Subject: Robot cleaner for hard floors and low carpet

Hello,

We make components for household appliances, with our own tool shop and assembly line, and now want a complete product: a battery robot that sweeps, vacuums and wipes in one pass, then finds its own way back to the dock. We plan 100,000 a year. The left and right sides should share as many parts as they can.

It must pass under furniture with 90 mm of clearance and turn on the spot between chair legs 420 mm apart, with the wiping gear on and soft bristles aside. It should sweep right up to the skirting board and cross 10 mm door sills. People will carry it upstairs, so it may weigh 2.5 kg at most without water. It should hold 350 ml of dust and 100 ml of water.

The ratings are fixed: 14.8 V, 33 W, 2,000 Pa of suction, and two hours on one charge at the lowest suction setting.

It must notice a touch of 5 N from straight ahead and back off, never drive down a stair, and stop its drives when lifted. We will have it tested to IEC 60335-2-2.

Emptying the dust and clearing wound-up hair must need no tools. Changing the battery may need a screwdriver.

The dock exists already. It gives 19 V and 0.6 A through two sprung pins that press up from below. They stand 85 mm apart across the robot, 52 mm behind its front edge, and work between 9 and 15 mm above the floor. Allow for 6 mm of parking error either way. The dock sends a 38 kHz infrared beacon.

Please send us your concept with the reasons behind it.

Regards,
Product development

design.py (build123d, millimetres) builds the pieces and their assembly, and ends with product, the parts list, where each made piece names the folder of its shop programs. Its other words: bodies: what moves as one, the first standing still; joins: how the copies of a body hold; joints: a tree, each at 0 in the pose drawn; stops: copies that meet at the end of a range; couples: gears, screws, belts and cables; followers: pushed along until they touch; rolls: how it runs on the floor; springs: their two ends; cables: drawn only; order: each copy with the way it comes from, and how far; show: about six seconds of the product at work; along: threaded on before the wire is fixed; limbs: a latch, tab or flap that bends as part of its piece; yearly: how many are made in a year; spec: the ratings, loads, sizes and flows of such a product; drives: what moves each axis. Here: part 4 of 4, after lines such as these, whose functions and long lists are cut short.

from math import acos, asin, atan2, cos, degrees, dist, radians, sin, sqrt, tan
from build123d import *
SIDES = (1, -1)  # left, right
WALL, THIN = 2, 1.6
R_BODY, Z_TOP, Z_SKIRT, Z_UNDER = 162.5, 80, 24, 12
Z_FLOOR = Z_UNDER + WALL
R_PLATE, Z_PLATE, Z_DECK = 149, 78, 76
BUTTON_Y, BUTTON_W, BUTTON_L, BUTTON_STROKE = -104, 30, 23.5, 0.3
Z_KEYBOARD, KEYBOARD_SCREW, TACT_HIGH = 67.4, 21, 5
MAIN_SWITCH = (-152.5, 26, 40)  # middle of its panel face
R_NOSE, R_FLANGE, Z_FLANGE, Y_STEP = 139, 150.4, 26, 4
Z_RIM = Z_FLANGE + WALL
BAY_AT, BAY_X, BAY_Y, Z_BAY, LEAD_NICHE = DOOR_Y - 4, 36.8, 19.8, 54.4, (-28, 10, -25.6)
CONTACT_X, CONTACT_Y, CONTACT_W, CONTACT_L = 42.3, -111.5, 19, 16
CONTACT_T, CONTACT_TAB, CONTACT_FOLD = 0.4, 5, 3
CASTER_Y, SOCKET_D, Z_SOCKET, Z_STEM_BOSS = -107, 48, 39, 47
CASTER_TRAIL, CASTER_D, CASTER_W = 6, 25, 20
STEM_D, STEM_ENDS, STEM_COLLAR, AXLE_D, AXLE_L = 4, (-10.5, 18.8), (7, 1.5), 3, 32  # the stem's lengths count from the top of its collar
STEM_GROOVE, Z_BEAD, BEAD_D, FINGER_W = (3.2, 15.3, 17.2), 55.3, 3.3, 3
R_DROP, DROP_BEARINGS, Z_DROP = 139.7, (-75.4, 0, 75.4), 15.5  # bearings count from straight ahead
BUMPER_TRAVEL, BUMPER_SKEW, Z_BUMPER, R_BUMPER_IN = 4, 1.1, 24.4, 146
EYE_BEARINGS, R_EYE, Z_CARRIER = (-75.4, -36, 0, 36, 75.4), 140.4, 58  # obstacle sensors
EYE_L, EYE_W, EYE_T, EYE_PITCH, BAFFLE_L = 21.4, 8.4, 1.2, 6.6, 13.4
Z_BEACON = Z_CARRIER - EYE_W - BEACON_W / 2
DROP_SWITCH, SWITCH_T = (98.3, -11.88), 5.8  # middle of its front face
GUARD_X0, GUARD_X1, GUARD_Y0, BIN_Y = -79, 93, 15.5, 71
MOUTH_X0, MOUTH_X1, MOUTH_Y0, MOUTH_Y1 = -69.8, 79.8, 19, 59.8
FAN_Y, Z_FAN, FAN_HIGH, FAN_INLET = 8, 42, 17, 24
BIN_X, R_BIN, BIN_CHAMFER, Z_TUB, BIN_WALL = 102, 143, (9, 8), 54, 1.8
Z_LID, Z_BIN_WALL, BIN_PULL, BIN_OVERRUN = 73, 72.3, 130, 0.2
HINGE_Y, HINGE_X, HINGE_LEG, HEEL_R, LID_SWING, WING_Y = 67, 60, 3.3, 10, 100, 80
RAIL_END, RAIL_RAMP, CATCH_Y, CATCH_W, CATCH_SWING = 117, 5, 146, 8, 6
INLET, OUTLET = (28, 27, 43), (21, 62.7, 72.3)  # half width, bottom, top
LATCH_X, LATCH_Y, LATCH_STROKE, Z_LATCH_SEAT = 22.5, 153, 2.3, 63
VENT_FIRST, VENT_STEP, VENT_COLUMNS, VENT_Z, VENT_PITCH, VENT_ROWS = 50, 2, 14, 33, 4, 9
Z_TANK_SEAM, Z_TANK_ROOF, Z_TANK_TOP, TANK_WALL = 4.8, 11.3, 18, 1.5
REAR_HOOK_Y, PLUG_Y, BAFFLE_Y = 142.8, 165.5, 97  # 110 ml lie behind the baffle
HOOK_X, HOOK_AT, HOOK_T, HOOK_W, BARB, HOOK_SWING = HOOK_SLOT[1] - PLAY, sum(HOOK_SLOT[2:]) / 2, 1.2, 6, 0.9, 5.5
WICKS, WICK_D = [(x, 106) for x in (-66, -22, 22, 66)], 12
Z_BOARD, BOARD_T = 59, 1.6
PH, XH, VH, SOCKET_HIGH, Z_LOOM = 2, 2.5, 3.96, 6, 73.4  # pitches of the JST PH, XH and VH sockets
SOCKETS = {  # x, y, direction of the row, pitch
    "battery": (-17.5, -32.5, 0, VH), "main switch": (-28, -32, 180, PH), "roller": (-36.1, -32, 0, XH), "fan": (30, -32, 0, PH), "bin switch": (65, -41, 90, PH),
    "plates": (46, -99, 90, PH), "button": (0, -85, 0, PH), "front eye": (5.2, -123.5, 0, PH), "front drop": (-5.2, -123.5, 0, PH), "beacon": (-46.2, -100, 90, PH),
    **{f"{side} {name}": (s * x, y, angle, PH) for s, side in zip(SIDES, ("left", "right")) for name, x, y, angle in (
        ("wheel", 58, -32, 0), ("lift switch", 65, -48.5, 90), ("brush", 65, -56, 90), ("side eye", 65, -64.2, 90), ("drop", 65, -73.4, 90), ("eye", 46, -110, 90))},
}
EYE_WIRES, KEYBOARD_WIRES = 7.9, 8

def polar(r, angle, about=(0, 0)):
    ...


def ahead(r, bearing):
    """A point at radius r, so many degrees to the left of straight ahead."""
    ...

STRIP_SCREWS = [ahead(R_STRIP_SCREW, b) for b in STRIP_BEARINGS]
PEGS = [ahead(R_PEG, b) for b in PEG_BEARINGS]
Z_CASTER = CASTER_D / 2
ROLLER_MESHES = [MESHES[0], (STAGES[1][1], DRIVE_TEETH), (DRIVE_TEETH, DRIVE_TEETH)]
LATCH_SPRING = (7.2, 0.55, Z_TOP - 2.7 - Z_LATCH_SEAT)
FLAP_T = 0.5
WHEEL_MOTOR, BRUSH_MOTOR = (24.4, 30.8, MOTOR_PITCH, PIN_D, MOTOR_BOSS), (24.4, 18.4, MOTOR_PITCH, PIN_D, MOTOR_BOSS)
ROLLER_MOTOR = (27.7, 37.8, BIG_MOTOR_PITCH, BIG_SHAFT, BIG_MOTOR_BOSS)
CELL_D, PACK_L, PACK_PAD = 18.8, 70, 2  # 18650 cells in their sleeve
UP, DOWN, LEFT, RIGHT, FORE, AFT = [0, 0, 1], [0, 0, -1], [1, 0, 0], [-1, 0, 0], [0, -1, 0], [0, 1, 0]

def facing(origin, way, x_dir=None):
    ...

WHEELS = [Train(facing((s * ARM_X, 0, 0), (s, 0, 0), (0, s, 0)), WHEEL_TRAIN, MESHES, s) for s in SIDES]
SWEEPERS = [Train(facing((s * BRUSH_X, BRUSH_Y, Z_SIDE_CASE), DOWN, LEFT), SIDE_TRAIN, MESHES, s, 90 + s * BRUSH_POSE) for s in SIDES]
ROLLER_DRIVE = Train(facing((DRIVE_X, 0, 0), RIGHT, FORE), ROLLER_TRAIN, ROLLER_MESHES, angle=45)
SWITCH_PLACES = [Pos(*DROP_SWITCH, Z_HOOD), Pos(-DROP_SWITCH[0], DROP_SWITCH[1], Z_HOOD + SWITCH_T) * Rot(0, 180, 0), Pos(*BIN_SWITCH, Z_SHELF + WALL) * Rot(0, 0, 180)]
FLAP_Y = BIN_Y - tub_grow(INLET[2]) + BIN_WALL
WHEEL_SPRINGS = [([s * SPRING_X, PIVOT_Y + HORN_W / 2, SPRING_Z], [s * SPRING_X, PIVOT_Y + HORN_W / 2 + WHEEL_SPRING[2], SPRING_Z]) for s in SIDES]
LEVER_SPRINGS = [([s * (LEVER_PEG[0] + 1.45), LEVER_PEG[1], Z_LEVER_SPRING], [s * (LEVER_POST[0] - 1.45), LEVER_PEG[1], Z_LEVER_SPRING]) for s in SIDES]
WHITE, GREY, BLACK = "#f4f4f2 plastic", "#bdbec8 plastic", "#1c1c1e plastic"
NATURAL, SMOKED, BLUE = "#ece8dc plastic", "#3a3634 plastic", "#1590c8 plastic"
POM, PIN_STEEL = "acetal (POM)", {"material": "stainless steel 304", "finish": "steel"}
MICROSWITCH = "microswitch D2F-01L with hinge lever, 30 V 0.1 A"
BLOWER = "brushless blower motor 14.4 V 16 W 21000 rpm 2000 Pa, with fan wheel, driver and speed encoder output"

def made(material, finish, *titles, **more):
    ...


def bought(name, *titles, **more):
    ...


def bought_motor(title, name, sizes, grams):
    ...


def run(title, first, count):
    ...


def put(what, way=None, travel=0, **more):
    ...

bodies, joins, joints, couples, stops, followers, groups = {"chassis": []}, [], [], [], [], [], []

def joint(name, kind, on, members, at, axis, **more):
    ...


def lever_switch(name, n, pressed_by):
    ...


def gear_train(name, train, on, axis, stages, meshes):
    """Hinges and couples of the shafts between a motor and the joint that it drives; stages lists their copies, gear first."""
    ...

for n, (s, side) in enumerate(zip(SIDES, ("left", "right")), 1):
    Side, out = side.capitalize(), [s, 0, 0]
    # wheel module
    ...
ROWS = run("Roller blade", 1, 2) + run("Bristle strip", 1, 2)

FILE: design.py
gear_train("roller", ROLLER_DRIVE, "chassis", LEFT,
           [["Roller pinion-1", "Roller motor rotor-1"], ["First gear-5"], ["Idler gear-1"],
            ["Roller drive gear-1", "Roller core-1", "Roller drive cap-1", "Roller idle cap-1", "Roller pin-1", "Roller bearing inner ring-1", *ROWS]], ROLLER_MESHES)
joint("fan", "hinge", "chassis", ["Fan impeller-1"], (0, FAN_Y, Z_FAN), DOWN)
# the caster also pulls straight out of its two fingers
joint("caster swivel", "hinge", "chassis", ["Caster fork-1", "Caster stem-1", "Caster axle-1"], (0, CASTER_Y, Z_SOCKET + 4), UP)
joint("caster roller", "hinge", "caster swivel", ["Caster roller-1"], (0, CASTER_Y - CASTER_TRAIL, Z_CASTER), LEFT)
# a hit from ahead slides the bumper and moves both levers; one from the left swings it about the right front peg, and moves the left lever only.
joint("bumper", "turn-slide", "chassis", ["Bumper-1", "Bumper window-1", "Bumper strip-1", *run("Strip screw", 1, len(STRIP_SCREWS))], (*PEGS[1], Z_FLANGE), AFT,
      about=UP, range={"slide": [0, BUMPER_TRAVEL], "turn": [0, BUMPER_SKEW]})
joint("start button", "slide", "chassis", ["Start button-1", "Tact switch plunger-1"], (0, BUTTON_Y, Z_PLATE), DOWN, range=[0, BUTTON_STROKE], holds_by=["Tact switch plunger-1", "Tact switch-1"])
TANK_OFF = {f"{side} tank hook": HOOK_SWING for side in ("left", "right", "rear")}
joint("tank", "slide", "chassis", ["Tank top-1", "Tank base-1", "Fill plug-1", "Mop pad-1", *run("Drip wick", 1, 4), *run("Hook tape", 1, 4)], (0, 100, Z_TANK_ROOF), DOWN,
      range=[0, 30], comes_out=True, lifted=True, after=TANK_OFF, holds_by=["Tank base-1", "Chassis-1"])
# only taking off the tank needs the robot lifted: the bin then slides out on the floor, and its lid is opened in the hand
joint("bin", "slide", "chassis", ["Bin tub-1", "Bin rear wall-1", "Inlet gasket-1", "Inlet flap-1", "Filter tray-1", "Tray seal-1", "Filter mesh-1", "Foam prefilter-1", "Fine filter-1", "Filter seal-1", *run("Hinge pin", 1, 2)],
      (0, WING_Y, Z_TUB - BIN_WALL), AFT, range=[-BIN_OVERRUN, BIN_PULL], comes_out=True, lifted=True, after={**TANK_OFF, "tank": 30, "bin latch": LATCH_STROKE})
joint("bin lid", "hinge", "bin", ["Bin lid-1", "Outlet gasket-1", "Latch spring-1"], (0, HINGE_Y, Z_TUB), LEFT, range=[0, LID_SWING], lifted=True,
      after={**TANK_OFF, "tank": 30, "bin latch": LATCH_STROKE, "bin": BIN_PULL, "lid catch": CATCH_SWING}, holds_by=["Bin lid-1", "Bin tub-1"])
joint("bin latch", "slide", "bin lid", ["Bin latch-1", "Latch screw-1"], (0, LATCH_Y, Z_LATCH_SEAT), DOWN, range=[0, LATCH_STROKE])
lever_switch("bin switch", 3, "Bin tub-1")

stops += [{"joint": name, "at": at, "between": [a, b]} for name, at, a, b in (
    ("bumper.slide", 0, "Bumper strip-1", "Chassis-1"), ("bumper.slide", BUMPER_TRAVEL, "Bumper-1", "Chassis-1"),
    ("bumper.turn", 0, "Bumper strip-1", "Chassis-1"), ("bumper.turn", BUMPER_SKEW, "Bumper-1", "Chassis-1"),
    ("start button", BUTTON_STROKE, "Tact switch plunger-1", "Tact switch-1"),
    ("bin", -BIN_OVERRUN, "Bin tub-1", "Chassis-1"), ("bin lid", 0, "Bin lid-1", "Bin tub-1"), ("bin lid", LID_SWING, "Bin lid-1", "Bin tub-1"),
    ("bin latch", 0, "Latch screw-1", "Bin lid-1"), ("bin latch", LATCH_STROKE, "Bin latch-1", "Bin lid-1"))]

joins += [
    ["Top plate-1", "Upper shell-1", "glue"],  # double-sided tape
    ["Bumper window-1", "Bumper-1", "glue"], ["Tact switch-1", "Button board-1", "solder"],
    *([gate, "Main board-1", "solder"] for gate in run("Light gate", 1, 2)),
    ["Battery pad-1", "Battery door-1", "glue"], ["Battery pad-2", "Chassis-1", "glue"],
    *([plate, "Chassis-1", "stake"] for plate in run("Charging plate", 1, 2)),  # their tabs are folded over
    ["Caster stem-1", "Caster fork-1", "press"], ["Caster axle-1", "Caster fork-1", "press"], ["Roller housing-1", "Microswitch-3", "stake"],
    ["Roller pinion-1", "Roller motor rotor-1", "press"], *([c, "Roller motor plate-1", "press"] for c in ("Roller bush-1", *run("Roller gear pin", 1, 2))),
    *([c, "Roller core-1", "glue"] for c in ("Roller drive cap-1", "Roller idle cap-1", *ROWS)),
    ["Roller pin-1", "Roller idle cap-1", "press"], ["Roller bearing inner ring-1", "Roller pin-1", "press"], ["Roller bearing outer ring-1", "Bearing block-1", "press"],
    ["Roller guard-1", "Roller housing-1", "snap"], ["Fan gasket-1", "Fan-1", "glue"], ["Blower gasket-1", "Exhaust duct-1", "glue"], ["Exhaust gasket-1", "Exhaust duct-1", "glue"],
    ["Bin rear wall-1", "Bin tub-1", "weld"], *([pin, "Bin tub-1", "press"] for pin in run("Hinge pin", 1, 2)),
    ["Inlet gasket-1", "Bin tub-1", "glue"], ["Outlet gasket-1", "Bin lid-1", "glue"], ["Inlet flap-1", "Bin tub-1", "glue"],
    ["Tray seal-1", "Filter tray-1", "overmould"], ["Filter tray-1", "Bin tub-1", "rests"], ["Filter mesh-1", "Filter tray-1", "rests"], ["Foam prefilter-1", "Filter mesh-1", "rests"], ["Fine filter-1", "Foam prefilter-1", "rests"],
    ["Filter seal-1", "Fine filter-1", "glue"], *([wick, "Tank base-1", "press"] for wick in run("Drip wick", 1, 4)),
    ["Tank top-1", "Tank base-1", "weld"], ["Fill plug-1", "Tank top-1", "press"],  # the plug is pulled out by hand for filling
    *([tape, "Tank base-1", "glue"] for tape in run("Hook tape", 1, 4)),
    *([tape, "Mop pad-1", "sew"] for tape in run("Hook tape", 1, 4)),  # the hooks grip the pad's loops, and it peels off for washing
]

row_ways = [[0, sin(radians(45 + 90 * k)), -cos(radians(45 + 90 * k))] for k in (0, 2, 1, 3)]
groups += [
    {"group": "caster", "steps": [put("Caster fork-1"), put("Caster roller-1", DOWN, 30), put("Caster axle-1", LEFT, 40), put("Caster stem-1", UP, 15)]},
    {"group": "roller drive", "steps": [
        put("Roller motor plate-1"), put("Roller bush-1", RIGHT, 8), put(["Roller motor-1", "Roller motor rotor-1"], LEFT, 12), put(run("Motor screw", 9, 2), RIGHT, 12),
        put(run("Roller gear pin", 1, 2), RIGHT, 12), *(put(gear, RIGHT, 25) for gear in ("Roller pinion-1", "First gear-5", "Idler gear-1", "Roller drive gear-1")),
        put("Roller gear cover-1", RIGHT, 15), put("Gear cover screw-1", RIGHT, 20)]},
    {"group": "roller unit", "steps": [put("Roller housing-1"), put("@roller drive", RIGHT, 70), put(run("Roller drive screw", 1, 2), RIGHT, 25), put(["Microswitch-3", "Microswitch lever-3"], UP, 40)]},
    {"group": "roller", "steps": [
        put("Roller core-1"), *(put(row, way, 15) for row, way in zip(ROWS, row_ways)), put("Roller drive cap-1", RIGHT, 10), put("Roller idle cap-1", LEFT, 10), put("Roller pin-1", LEFT, 12),
        put(["Roller bearing inner ring-1", "Roller bearing outer ring-1"], LEFT, 8), put("Bearing block-1", LEFT, 10)]},
    {"group": "guard", "steps": [put("Roller guard-1"), put("Guard lip-1", path=[[0, 0, 1], [0, -4, 0], [0, 0, 30]]), put("Lip clamp-1", UP, 20), put(run("Lip screw", 1, 4), DOWN, 15)]},
    {"group": "fan", "steps": [put(["Fan-1", "Fan impeller-1"]), put(run("Fan grommet", 1, 3), UP, 25), put("Fan gasket-1", UP, 5)]},
    {"group": "exhaust", "steps": [put("Exhaust duct-1"), put("Blower gasket-1", RIGHT, 5), put("Exhaust gasket-1", AFT, 5)]},
    {"group": "main board", "steps": [put("Main board-1"), put(run("Light gate", 1, 2), DOWN, 10)]},
    {"group": "button board", "steps": [put("Button board-1"), put(["Tact switch-1", "Tact switch plunger-1"], UP, 10)]},
    {"group": "shell", "steps": [put("Upper shell-1"), put("@button board", DOWN, 55), put(run("Button board screw", 1, 2), DOWN, 55)]},
    {"group": "bumper", "steps": [put("Bumper-1"), put("Bumper window-1", FORE, 160)]},
    {"group": "door", "steps": [put("Battery door-1"), put("Battery pad-1", UP, 5)]},
    {"group": "lid", "steps": [put("Bin lid-1"), put("Latch spring-1", UP, 20), put("Bin latch-1", UP, 22), put("Latch screw-1", DOWN, 20), put("Outlet gasket-1", FORE, 15)]},
    {"group": "filter", "steps": [put("Fine filter-1"), put("Filter seal-1", in_place="wound")]},
    {"group": "tray", "steps": [put("Filter tray-1"), put("Tray seal-1", DOWN, 5)]},
    {"group": "bin", "steps": [
        put("Bin tub-1"), put("Bin rear wall-1", AFT, 60), put("Inlet flap-1", path=[[0, 8, 0], [0, 0, 50]]), put("Inlet gasket-1", FORE, 10),
        *(put(c, UP, 25) for c in ("@tray", "Filter mesh-1", "Foam prefilter-1", "@filter")), put("@lid", UP, 30), put("Hinge pin-1", LEFT, 60), put("Hinge pin-2", RIGHT, 60)]},
    {"group": "tank", "steps": [put("Tank base-1"), put("Tank top-1", UP, 20), put("Fill plug-1", UP, 8), put(run("Drip wick", 1, 4) + run("Hook tape", 1, 4), DOWN, 5), put("Mop pad-1", DOWN, 8)]},
]

order = groups + [
    put("Chassis-1"), put(run("Charging plate", 1, 2), DOWN, 10), put("@caster", DOWN, 50),
    put(run("Drop sensor window", 1, 3), UP, 55), put(run("Drop sensor baffle", 1, 3), UP, 55), put(run("Drop sensor board", 1, 3), UP, 45), put("Main switch-1", UP, 35),
    put("@roller unit", UP, 65), put(run("Housing screw", 1, 4), UP, 50),
    put(run("Felt washer", 1, 2), UP, 50), put(["@left brush drive", "@right brush drive"], UP, 60), put(run("Brush case screw", 1, 6), UP, 45),
    put(["@left wheel module", "@right wheel module"], UP, 70), put(["@left wheel cover", "@right wheel cover"], UP, 50), put(run("Wheel cover screw", 1, 4), UP, 50),
    put(run("Wheel spring", 1, 2), UP, 15), put(run("Anchor screw", 1, 2), UP, 15),
    put("Sensor carrier-1", UP, 50), put(run("Carrier screw", 1, 4), UP, 55), put("Beacon board-1", UP, 40), put(run("Obstacle sensor board", 1, 5), UP, 30),
    put(["Left bumper lever-1", "Right bumper lever-1"], UP, 45), put(run("Lever screw", 1, 2), UP, 50), put(run("Lever spring", 1, 2), UP, 45),
    put("@fan", UP, 40), put(run("Fan screw", 1, 3), UP, 45), put("Fan duct-1", UP, 20), put("@exhaust", path=[[1, 0, 0], [0, 0, 40]]), put(run("Duct screw", 1, 4), UP, 25),
    put("@main board", UP, 30), put(run("Main board screw", 1, 4), UP, 25),
    put("@bin", AFT, 110),
    put("@shell", UP, 60), put(run("Shell screw", 1, 6), DOWN, 75),
    put("@bumper", FORE, 170), put("Bumper strip-1", DOWN, 30), put(run("Strip screw", 1, len(STRIP_SCREWS)), DOWN, 35),
    put("Start button-1", UP, 10), put("Top plate-1", UP, 10),
    put("Battery pad-2", DOWN, 55), put("Battery-1", DOWN, 55), put("@door", DOWN, 20), put(run("Door screw", 1, 2), DOWN, 25),
    put("@roller", path=[[3.8, 0, 0], [0, 0, -45]]),
    put("@guard", turn={"at": [0, GUARD_Y0, Z_FLOOR], "axis": RIGHT, "angle": 20}, path=[[0, 2.4, -0.9], [0, 0, -30]]),
    put(["@left brush", "@right brush"], DOWN, 20), put(run("Side brush screw", 1, 2), DOWN, 22),
    put("@tank", DOWN, 25),
]

hook_box = lambda x0, x1, y0, y1: [[min(x0, x1), y0, Z_TANK_SEAM + 0.3], [max(x0, x1), y1, Z_FLOOR + 3]]

limbs = [{"name": f"{side} tank hook", "of": "Tank base-1", "box": hook_box(s * (HOOK_X - 2), s * (HOOK_X + 1), HOOK_AT - 3.5, HOOK_AT + 3.5),
          "at": [s * (HOOK_X - HOOK_T / 2), HOOK_AT, Z_TANK_SEAM + 0.3], "axis": [0, -s, 0], "range": [0, HOOK_SWING]} for s, side in zip(SIDES, ("left", "right"))]
limbs += [{"name": "rear tank hook", "of": "Tank base-1", "box": hook_box(-4, 4, REAR_HOOK_Y - 2, REAR_HOOK_Y + 1), "at": [0, REAR_HOOK_Y - HOOK_T / 2, Z_TANK_SEAM + 0.3], "axis": LEFT, "range": [0, HOOK_SWING]},
          {"name": "inlet flap", "of": "Inlet flap-1", "box": [[-INLET[0] - 3, INLET[1] - 3, -1], [INLET[0] + 3, INLET[2] + 1, 1]], "at": [0, FLAP_Y + FLAP_T / 2, INLET[2] + 1], "axis": LEFT, "range": [0, 60]},
          {"name": "lid catch", "of": "Bin lid-1", "box": [[-CATCH_W, CATCH_Y - 1.2, Z_TUB - 5], [CATCH_W, CATCH_Y + 2, Z_LATCH_SEAT - THIN - 0.3]],
           "at": [0, CATCH_Y + HOOK_T / 2, Z_LATCH_SEAT - THIN - 0.3], "axis": LEFT, "range": [0, CATCH_SWING]}]
limbs += [{"name": f"{side} caster finger", "of": "Chassis-1", "box": [[min(s, 4 * s), CASTER_Y - FINGER_W, Z_STEM_BOSS + 0.3], [max(s, 4 * s), CASTER_Y + FINGER_W, Z_BEAD + 2]],
           "at": [s * (STEM_D / 2 + 0.7), CASTER_Y, Z_STEM_BOSS + 0.3], "axis": [0, s, 0], "range": [0, 4]} for s, side in zip(SIDES, ("left", "right"))]


def cable(d, finish, *corners, ends_on="chassis"):
    """Through its corners, each rounded to more than three diameters."""
    points = [Vector(corner) for corner in corners]
    ways = [(b - a).normalized() for a, b in zip(points, points[1:])]
    through = [(points[0], ways[0])]
    for at, a, b in zip(points[1:], ways, ways[1:]):
        cut = 3.4 * d * tan(radians(a.get_angle(b)) / 2)
        through += [(at - a * cut, a), (at + b * cut, b)]
    listed = lambda body, at, way: [body, [round(v, 2) for v in at], [round(v, 3) for v in way]]
    return {"d": d, "finish": finish, "through": [*(listed("chassis", *point) for point in through), listed(ends_on, points[-1], ways[-1])]}


def loom(socket, d, colours, way, **more):
    """A wire for each pin of a socket on the main board. It rises from the plug and follows way(f), f counting pins from the middle;
    a corner without z lies at the height of the loom."""
    x, y, angle, pitch = SOCKETS[socket]
    wires = []
    for k, colour in enumerate(colours):
        f = k - (len(colours) - 1) / 2
        plug = polar(f * pitch, angle, (x, y))
        wires.append(cable(d, colour, (*plug, Z_BOARD + BOARD_T + SOCKET_HIGH), *((*c, Z_LOOM + f * d)[:3] for c in (plug, *way(f))), **more))
    return wires


def down_to(end, *onward):
    return [end[:2], end, *onward]


def spot(location, x, y, z):
    return tuple((location * Pos(x, y, z)).position)


def tab(train, sizes, pole, out=0):
    """One of a motor's two terminals."""
    return spot(train.motor(), 0, pole * (sizes[0] / 2 - 3.5), -sizes[1] - 3.5 - out)


RED, YELLOW = "#c0281e plastic", "#e0c020 plastic"
PAIR, THREE = (RED, BLACK), (RED, BLACK, YELLOW)

# Rails
#   battery 14.8 V (16.8 full), 2.6 Ah: 18 AWG lead to J1 (JST VH, 10 A), fuse F1 8 A, transistor Q8, whose gate the main switch on J2 pulls;
#     2.2 A with all motors at full power, 7 A with all of them stalled
#   3.3 V, 0.4 A: step-down converter U2, fed by the battery or the dock; controller, gyroscope, Wi-Fi module, Hall sensors, infrared boards and light gates
#   dock 19 V, 0.6 A: the two plates to J3, then the charger U9 with Q1, which needs no controller: 16.8 V, 0.51 A, a trickle into a flat pack, and the pack's thermistor
# Drives
#   wheel motors, 1.2 A peak: bridges U5 and U6, limited to 1.5 A, each with a resettable fuse that the stall test sizes; five cores to J4 and J5 with the Hall encoder. No brake: the bridge shorts the motor
#   side brush motors, 0.5 A peak: Q3 and Q4, each with a shunt that shows a jam and a resettable fuse of 0.2 A; two wires each to J6 and J7.
#     The right motor is wired the other way round, so that both brushes sweep inward
#   roller motor, 2.5 A peak: Q5 with a shunt that shows a jam and a resettable fuse that the stall test sizes; two wires to J8
#   fan, 1.1 A: its own driver; four cores (supply, return, speed demand, tacho) to J9
# Inputs
#   wheel lift switches J10 and J11, bin switch J12, start button and its light J13, drop sensors J14 to J16, obstacle sensors J17 to J21, the dock's beacon J22
#   the bumper's two light gates stand on the main board. The start button stops the drives; the main switch cuts their supply
(PACK_X, PACK_Y), SWITCH_PLACE = SOCKETS["battery"][:2], facing(MAIN_SWITCH, RIGHT, AFT)
PLATE_TAB_X, PLATE_TAB = CONTACT_W / 2 + CONTACT_FOLD - 1, (CONTACT_Y, Z_FLOOR + 1 + CONTACT_T)
cables = [
    # the battery's lead hangs in a loop, long enough to take the pack out before it is unplugged
    *(cable(d, colour, (PACK_X + VH * f, PACK_Y, Z_BOARD - 11), (PACK_X + VH * f, PACK_Y + 1, 21 + 2 * f), (4 - 2 * f, PACK_Y + 1, 21 + 2 * f),
            (4 - 2 * f, PACK_Y + 1, 34), (4 - 2 * f, BAY_AT + CELL_D, 42)) for f, d, colour in zip((-1, 0, 1), (1.8, 1.2, 1.8), (RED, YELLOW, BLACK))),
    *loom("main switch", 1, (RED, RED), lambda f: [(-96, 49 - 2 * f), (-138, 49 - 2 * f), *down_to(spot(SWITCH_PLACE, 2.25 - 4.5 * f, -1.8, -12.5))]),
    *loom("fan", 1, (*THREE, BLUE), lambda f: down_to((41 + f, -4 + f, 39), (24 + f / 3, FAN_Y + 1.2 * f, 39), (14, FAN_Y + 1.2 * f, 39))),
    *loom("roller", 1.1, PAIR, lambda f: down_to(tab(ROLLER_DRIVE, ROLLER_MOTOR, 2 * f, 4.8 + 1.4 * f), tab(ROLLER_DRIVE, ROLLER_MOTOR, 2 * f))),
    *loom("bin switch", 0.9, PAIR, lambda f: down_to((52 + 1.2 * f, 54 + 1.2 * f, 39 + 1.2 * f), *(spot(SWITCH_PLACES[2], -2.5 - 5 * f, 8.4, z) for z in (12 + 1.2 * f, 3.1)))),
    *loom("beacon", 0.9, (*THREE, BLUE), lambda f: down_to(*((x, y, Z_BEACON + PH * f) for x, y in ((-19 + 1.2 * f, -134.5), (-EYE_WIRES, -134.5), (-EYE_WIRES, -R_EYE))))),
    # the button's lead has slack, to lift the shell before it is unplugged
    *loom("button", 0.9, (*THREE, BLUE), lambda f: [(PH * f, -48 - 1.2 * f), (16 - 1.2 * f, -48 - 1.2 * f), (16 - 1.2 * f, -82, Z_KEYBOARD + BOARD_T + 4),
                                                    *((PH * f, BUTTON_Y + KEYBOARD_WIRES, Z_KEYBOARD + BOARD_T + rise) for rise in (4, 0))]),
    *loom("plates", 1.1, PAIR, lambda f: down_to((55, -99 + PH * f, 46), *([(CONTACT_X + PLATE_TAB_X, CONTACT_Y, 30), (CONTACT_X + PLATE_TAB_X, *PLATE_TAB)] if f < 0 else
                                                                         [(-31, -99, 46), (PLATE_TAB_X - CONTACT_X, CONTACT_Y, 34), (PLATE_TAB_X - CONTACT_X, *PLATE_TAB)]))),
]
for s, side, wheel, sweeper, lift in zip(SIDES, ("left", "right"), WHEELS, SWEEPERS, SWITCH_PLACES):
    plug = lambda f, out=0: spot(wheel.motor(), 8.2, 1.8 * f, -WHEEL_MOTOR[1] - 6.5 - out)
    cables += loom(f"{side} wheel", 0.9, (*PAIR, WHITE, BLUE, YELLOW), lambda f: down_to(plug(f, 7 + f), plug(f)), ends_on=f"{side} arm")
    cables += loom(f"{side} lift switch", 0.9, PAIR, lambda f: [(s * 86 + f, -8), *down_to(spot(lift, -2.5 + 5 * s * f, 8.4, SWITCH_T / 2))])
    cables += loom(f"{side} brush", 1, PAIR, lambda f: down_to(tab(sweeper, BRUSH_MOTOR, 2 * s * f)))
for name, b in zip(("right side eye", "right eye", "front eye", "left eye", "left side eye"), EYE_BEARINGS):
    pin = lambda f, r, aside=0: spot(Rot(0, 0, b), EYE_WIRES + aside, -r, Z_CARRIER - EYE_W / 2 - PH * f)
    cables += loom(name, 0.9, THREE, lambda f: [*[ahead(124, b * 0.88)] * ("side" in name), *down_to(pin(f, R_EYE - 5.5 + f, 1.2 * f), pin(f, R_EYE))])
for name, b in zip(("right drop", "front drop", "left drop"), DROP_BEARINGS):
    pin = lambda f, z: spot(Rot(0, 0, b), EYE_WIRES, PH * f - R_DROP, z)
    cables += loom(name, 0.9, THREE, lambda f: down_to((*ahead(R_DROP - 4.5 - f, b * 0.97), 47 if b else 40), pin(f, 35 if b else 32), pin(f, Z_RIM)))

ROLL = 300

product = {
    "name": "X-plorer Serie 50 robot vacuum and mop",
    "yearly": 100000,
    "pieces": {
        **made("ABS", WHITE, "Upper shell", "Top plate", "Bumper", "Bumper strip", "Bin rear wall", "Bin lid"),
        **made("PC", WHITE, "Start button"),
        **made("ABS", GREY, "Chassis", "Battery door", "Roller guard", "Lip clamp", "Roller motor plate", "Filter tray"),
        **made("ABS", GREY, "Roller housing", set=True),
        **made("ABS", BLACK, "Left wheel cover", "Right wheel cover", set=True),
        **made("ABS", BLACK, "Sensor carrier", "Drop sensor baffle", "Fan duct", "Exhaust duct", "Wheel hub", *(f"{side} {part}" for side in ("Left", "Right") for part in ("wheel case", "wheel lid", "brush case", "brush lid"))),
        **made("ABS", "#dcdce0 plastic", "Roller core", "Roller drive cap", "Roller idle cap"),
        **made("ABS", SMOKED, "Bin tub"),
        **made("ABS", BLUE, "Tank top", "Tank base"),
        **made("PC", "#0a0a0c plastic", "Bumper window"),
        **made("PC", SMOKED, "Drop sensor window"),
        **made(POM, NATURAL, "Motor pinion", "Roller pinion", "Second gear", "Idler gear", "Wheel output gear", "Brush output gear", "Left bumper lever", "Right bumper lever"),
        **made("PA6", NATURAL, "First gear", "Third gear", "Roller drive gear"),
        **made(POM, WHITE, "Bin latch"),
        **made(POM, GREY, "Caster fork", "Bearing block", "Roller gear cover"),
        **made(POM, BLACK, "Caster roller"),
        **made("PP", GREY, "Side brush hub"),
        **made("TPE", "black rubber", "Tyre", "Guard lip", "Tray seal"),
        **made("TPE", "#4a44a8 plastic", "Roller blade"),
        **made("silicone", "#e8e8e8 plastic", "Fill plug"),
        **made("rubber EPDM", "black rubber", "Inlet flap"),
        **made("cold-heading steel C10C", "zinc steel", "Caster stem"),
        **made("spring steel", "steel", "Wheel spring", "Lever spring", "Latch spring"),
        **made("brass C260", "nickel", "Charging plate", set=True),
        **made("foam", "#303032 plastic", "Inlet gasket", "Outlet gasket", "Fan gasket", "Blower gasket", "Exhaust gasket", "Foam prefilter", "Battery pad"),
        **made("felt", "#e6e6e0 plastic", "Felt washer", "Drip wick"),
        **made("fabric", "#7cc0dc plastic", "Mop pad"),
        **made("FR4", "green plastic", "Main board", "Button board", "Beacon board"),
        **{title: {"folder": "infrared_board", "material": "FR4", "finish": "green plastic"} for title in ("Drop sensor board", "Obstacle sensor board")},
        **bought("TAPPING 2.2x6.5", "Button board screw", "Strip screw", "Wheel case screw", "Brush lid screw", "Gear cover screw", "Lip screw"),
        **bought("TAPPING 2.6x8", "Main board screw", "Door screw", "Carrier screw", "Wheel screw", "Wheel cover screw", "Side brush screw", "Housing screw", "Duct screw"),
        **bought("washer-head screw for plastics 2.6x8, head 7", "Lever screw", "Anchor screw", "Latch screw", "Fan screw", material="steel", finish="zinc steel",
                 threads=[{"male": True, "d": 2.6, "pitch": -0.9, "from": [0, 0, 0], "to": [0, 0, -8]}]),
        **bought("TAPPING 2.9x9.5", "Shell screw", "Brush case screw", "Roller drive screw"),
        **bought("ISO7045 M2.5x4", "Motor screw"),  # bought with a nylon locking patch
        **bought("ISO2338 2x12", "Gear pin", "Roller gear pin"),
        **bought("knurled pin 2x10, knurled at one end", "Hinge pin", **PIN_STEEL),
        **bought("knurled pin 3x32, knurled at one end", "Caster axle", **PIN_STEEL),
        **bought("knurled pin 3x12, knurled at one end", "Roller pin", **PIN_STEEL),
        **bought("BEARING 683", "Roller bearing inner ring", "Roller bearing outer ring"),
        **bought("sintered bronze bush 8x11x3, oil filled", "Bush", material="sintered bronze", finish="bronze"),
        **bought("sintered bronze bush 10x13x3, oil filled", "Roller bush", material="sintered bronze", finish="bronze"),
        **bought_motor("Wheel motor", "DC motor 370, 12 V 4 W 8500 rpm, with knurled shaft end, Hall encoder and suppression capacitors", WHEEL_MOTOR, 58),
        **bought_motor("Brush motor", "DC motor 320, 12 V 1.5 W 8500 rpm, with knurled shaft end and suppression capacitors", BRUSH_MOTOR, 29),
        **bought_motor("Roller motor", "DC motor 385, 14.4 V 8 W 9400 rpm, with knurled shaft end and suppression capacitors", ROLLER_MOTOR, 72),
        **bought(BLOWER, "Fan", material="ABS", finish=BLACK, grams=85),
        **bought(BLOWER, "Fan impeller", material="ABS", finish=NATURAL, grams=12),
        **bought("rubber grommet, bore 5, for a hole of 7 in a panel of 2", "Fan grommet", material="rubber", finish="black rubber"),
        **bought("Li-ion battery pack 4S1P 18650, 14.8 V 2.6 Ah, with protection board and thermistor", "Battery", finish="#2a62c8 plastic", grams=195),
        **bought(MICROSWITCH, "Microswitch", material="PA6", finish=BLACK, grams=0.5),
        **bought(MICROSWITCH, "Microswitch lever", material="stainless steel 304", finish="steel", grams=0.1),
        **bought("tact switch 6x6x5, 1.6 N", "Tact switch", "Tact switch plunger", material="PA6", finish=BLACK, grams=0.15),
        **bought("photo interrupter ITR9608", "Light gate", material="PC", finish=BLACK, grams=0.8),
        **bought("rocker switch KCD11, 24 V 3 A", "Main switch", material="PA6", finish=BLACK, grams=2),
        **bought("nylon bristle tuft, 0.2 mm filaments", "Bristle tuft", material="PA6", finish="#dedede plastic", flexible=True),
        **bought("nylon brush strip, 0.15 mm filaments", "Bristle strip", material="PA6", finish="#2c2a2a plastic", grams=1.5, flexible=True),
        **bought("pleated high-efficiency filter 116x41x10 in an ABS frame", "Fine filter", material="ABS", finish=WHITE, grams=9),
        **bought("self-adhesive closed-cell foam tape 4x1.5", "Filter seal", material="foam", finish="#303032 plastic"),
        **bought("nylon filter mesh, 150 micron", "Filter mesh", material="fabric", finish=WHITE, grams=0.5),
        **bought("self-adhesive hook tape 12 mm", "Hook tape", material="fabric", finish=WHITE),
    },
    "bodies": bodies,
    "joins": joins,
    "joints": joints,
    "stops": stops,
    "couples": couples,
    "followers": followers,
    "limbs": limbs,
    "springs": [
        *({"copy": f"Wheel spring-{n}", "from": [f"{side} arm", a], "to": ["chassis", b]} for n, side, (a, b) in zip((1, 2), ("left", "right"), WHEEL_SPRINGS)),
        *({"copy": f"Lever spring-{n}", "from": [f"{side} lever", a], "to": ["chassis", b]} for n, side, (a, b) in zip((1, 2), ("left", "right"), LEVER_SPRINGS)),
        {"copy": "Latch spring-1", "from": ["bin lid", [0, LATCH_Y, Z_LATCH_SEAT]], "to": ["bin latch", [0, LATCH_Y, Z_LATCH_SEAT + LATCH_SPRING[2]]]},
    ],
    "drives": [
        *({"joint": f"{side} wheel", "by": [f"Wheel motor-{n}", f"Wheel motor rotor-{n}"], "rated": 0.1, "peak": 0.4, "speed": 900} for n, side in ((1, "left"), (2, "right"))),
        *({"joint": f"{side} brush", "by": [f"Brush motor-{n}", f"Brush motor rotor-{n}"], "rated": 0.04, "peak": 0.15, "speed": 900} for n, side in ((1, "left"), (2, "right"))),
        {"joint": "roller", "by": ["Roller motor-1", "Roller motor rotor-1"], "rated": 0.045, "peak": 0.2, "speed": 7200},
        {"joint": "fan", "by": ["Fan-1", "Fan impeller-1"], "rated": 0.007, "peak": 0.015, "speed": 126000},
    ],
    "rolls": {"along": FORE, "wheels": [["left wheel", "Tyre-1"], ["right wheel", "Tyre-2"], ["caster roller", "Caster roller-1"]]},
    "cables": cables,
    "order": order,
    "show": [
        {"move": {"start button": BUTTON_STROKE}, "seconds": 0.3},
        {"move": {"start button": 0, "left brush": 180, "right brush": 180, "roller": 720, "fan": 1440}, "seconds": 0.7},
        {"move": {"roll": ROLL, "left brush": 1080, "right brush": 1080, "roller": 4320, "fan": 9000}, "seconds": 3, "steady": True},
        {"move": {"bumper.slide": BUMPER_TRAVEL, "left brush": 1200, "right brush": 1200, "roller": 4800, "fan": 10000}, "seconds": 0.4, "steady": True},
        {"move": {"bumper.slide": 0, "roll": ROLL / 2, "left brush": 1680, "right brush": 1680, "roller": 6720, "fan": 14000}, "seconds": 1.6},
        {"move": {"bumper.turn": BUMPER_SKEW, "left brush": 1800, "right brush": 1800, "roller": 7200, "fan": 15000}, "seconds": 0.4, "steady": True},
        {"move": {"bumper.turn": 0, "left brush": 1920, "right brush": 1920, "roller": 7680, "fan": 16000}, "seconds": 0.4},
    ],
    # The air goes from the roller through bin, filter, fan, exhaust duct and the lid's tunnel to the room behind the vents.
    "spec": {"grams": 2150, "size": [None, None, Z_TOP], "volts": 14.8, "watts": 33, "run_hours": 2,
             "flows": [{"of": "air", "bar": 0.02, "in": [0, MOUTH_Y1, INLET[2] - 6], "out": [*polar(R_BIN + 9, VENT_FIRST + 12), VENT_Z + 12], "open": {"inlet flap": 60}, "bore": 6},
                       {"of": "water", "bar": 0.001, "in": [0, 110, Z_TANK_SEAM + 2.5], "out": [*WICKS[1], Z_TANK_SEAM - 0.5], "bore": 1}]},
}
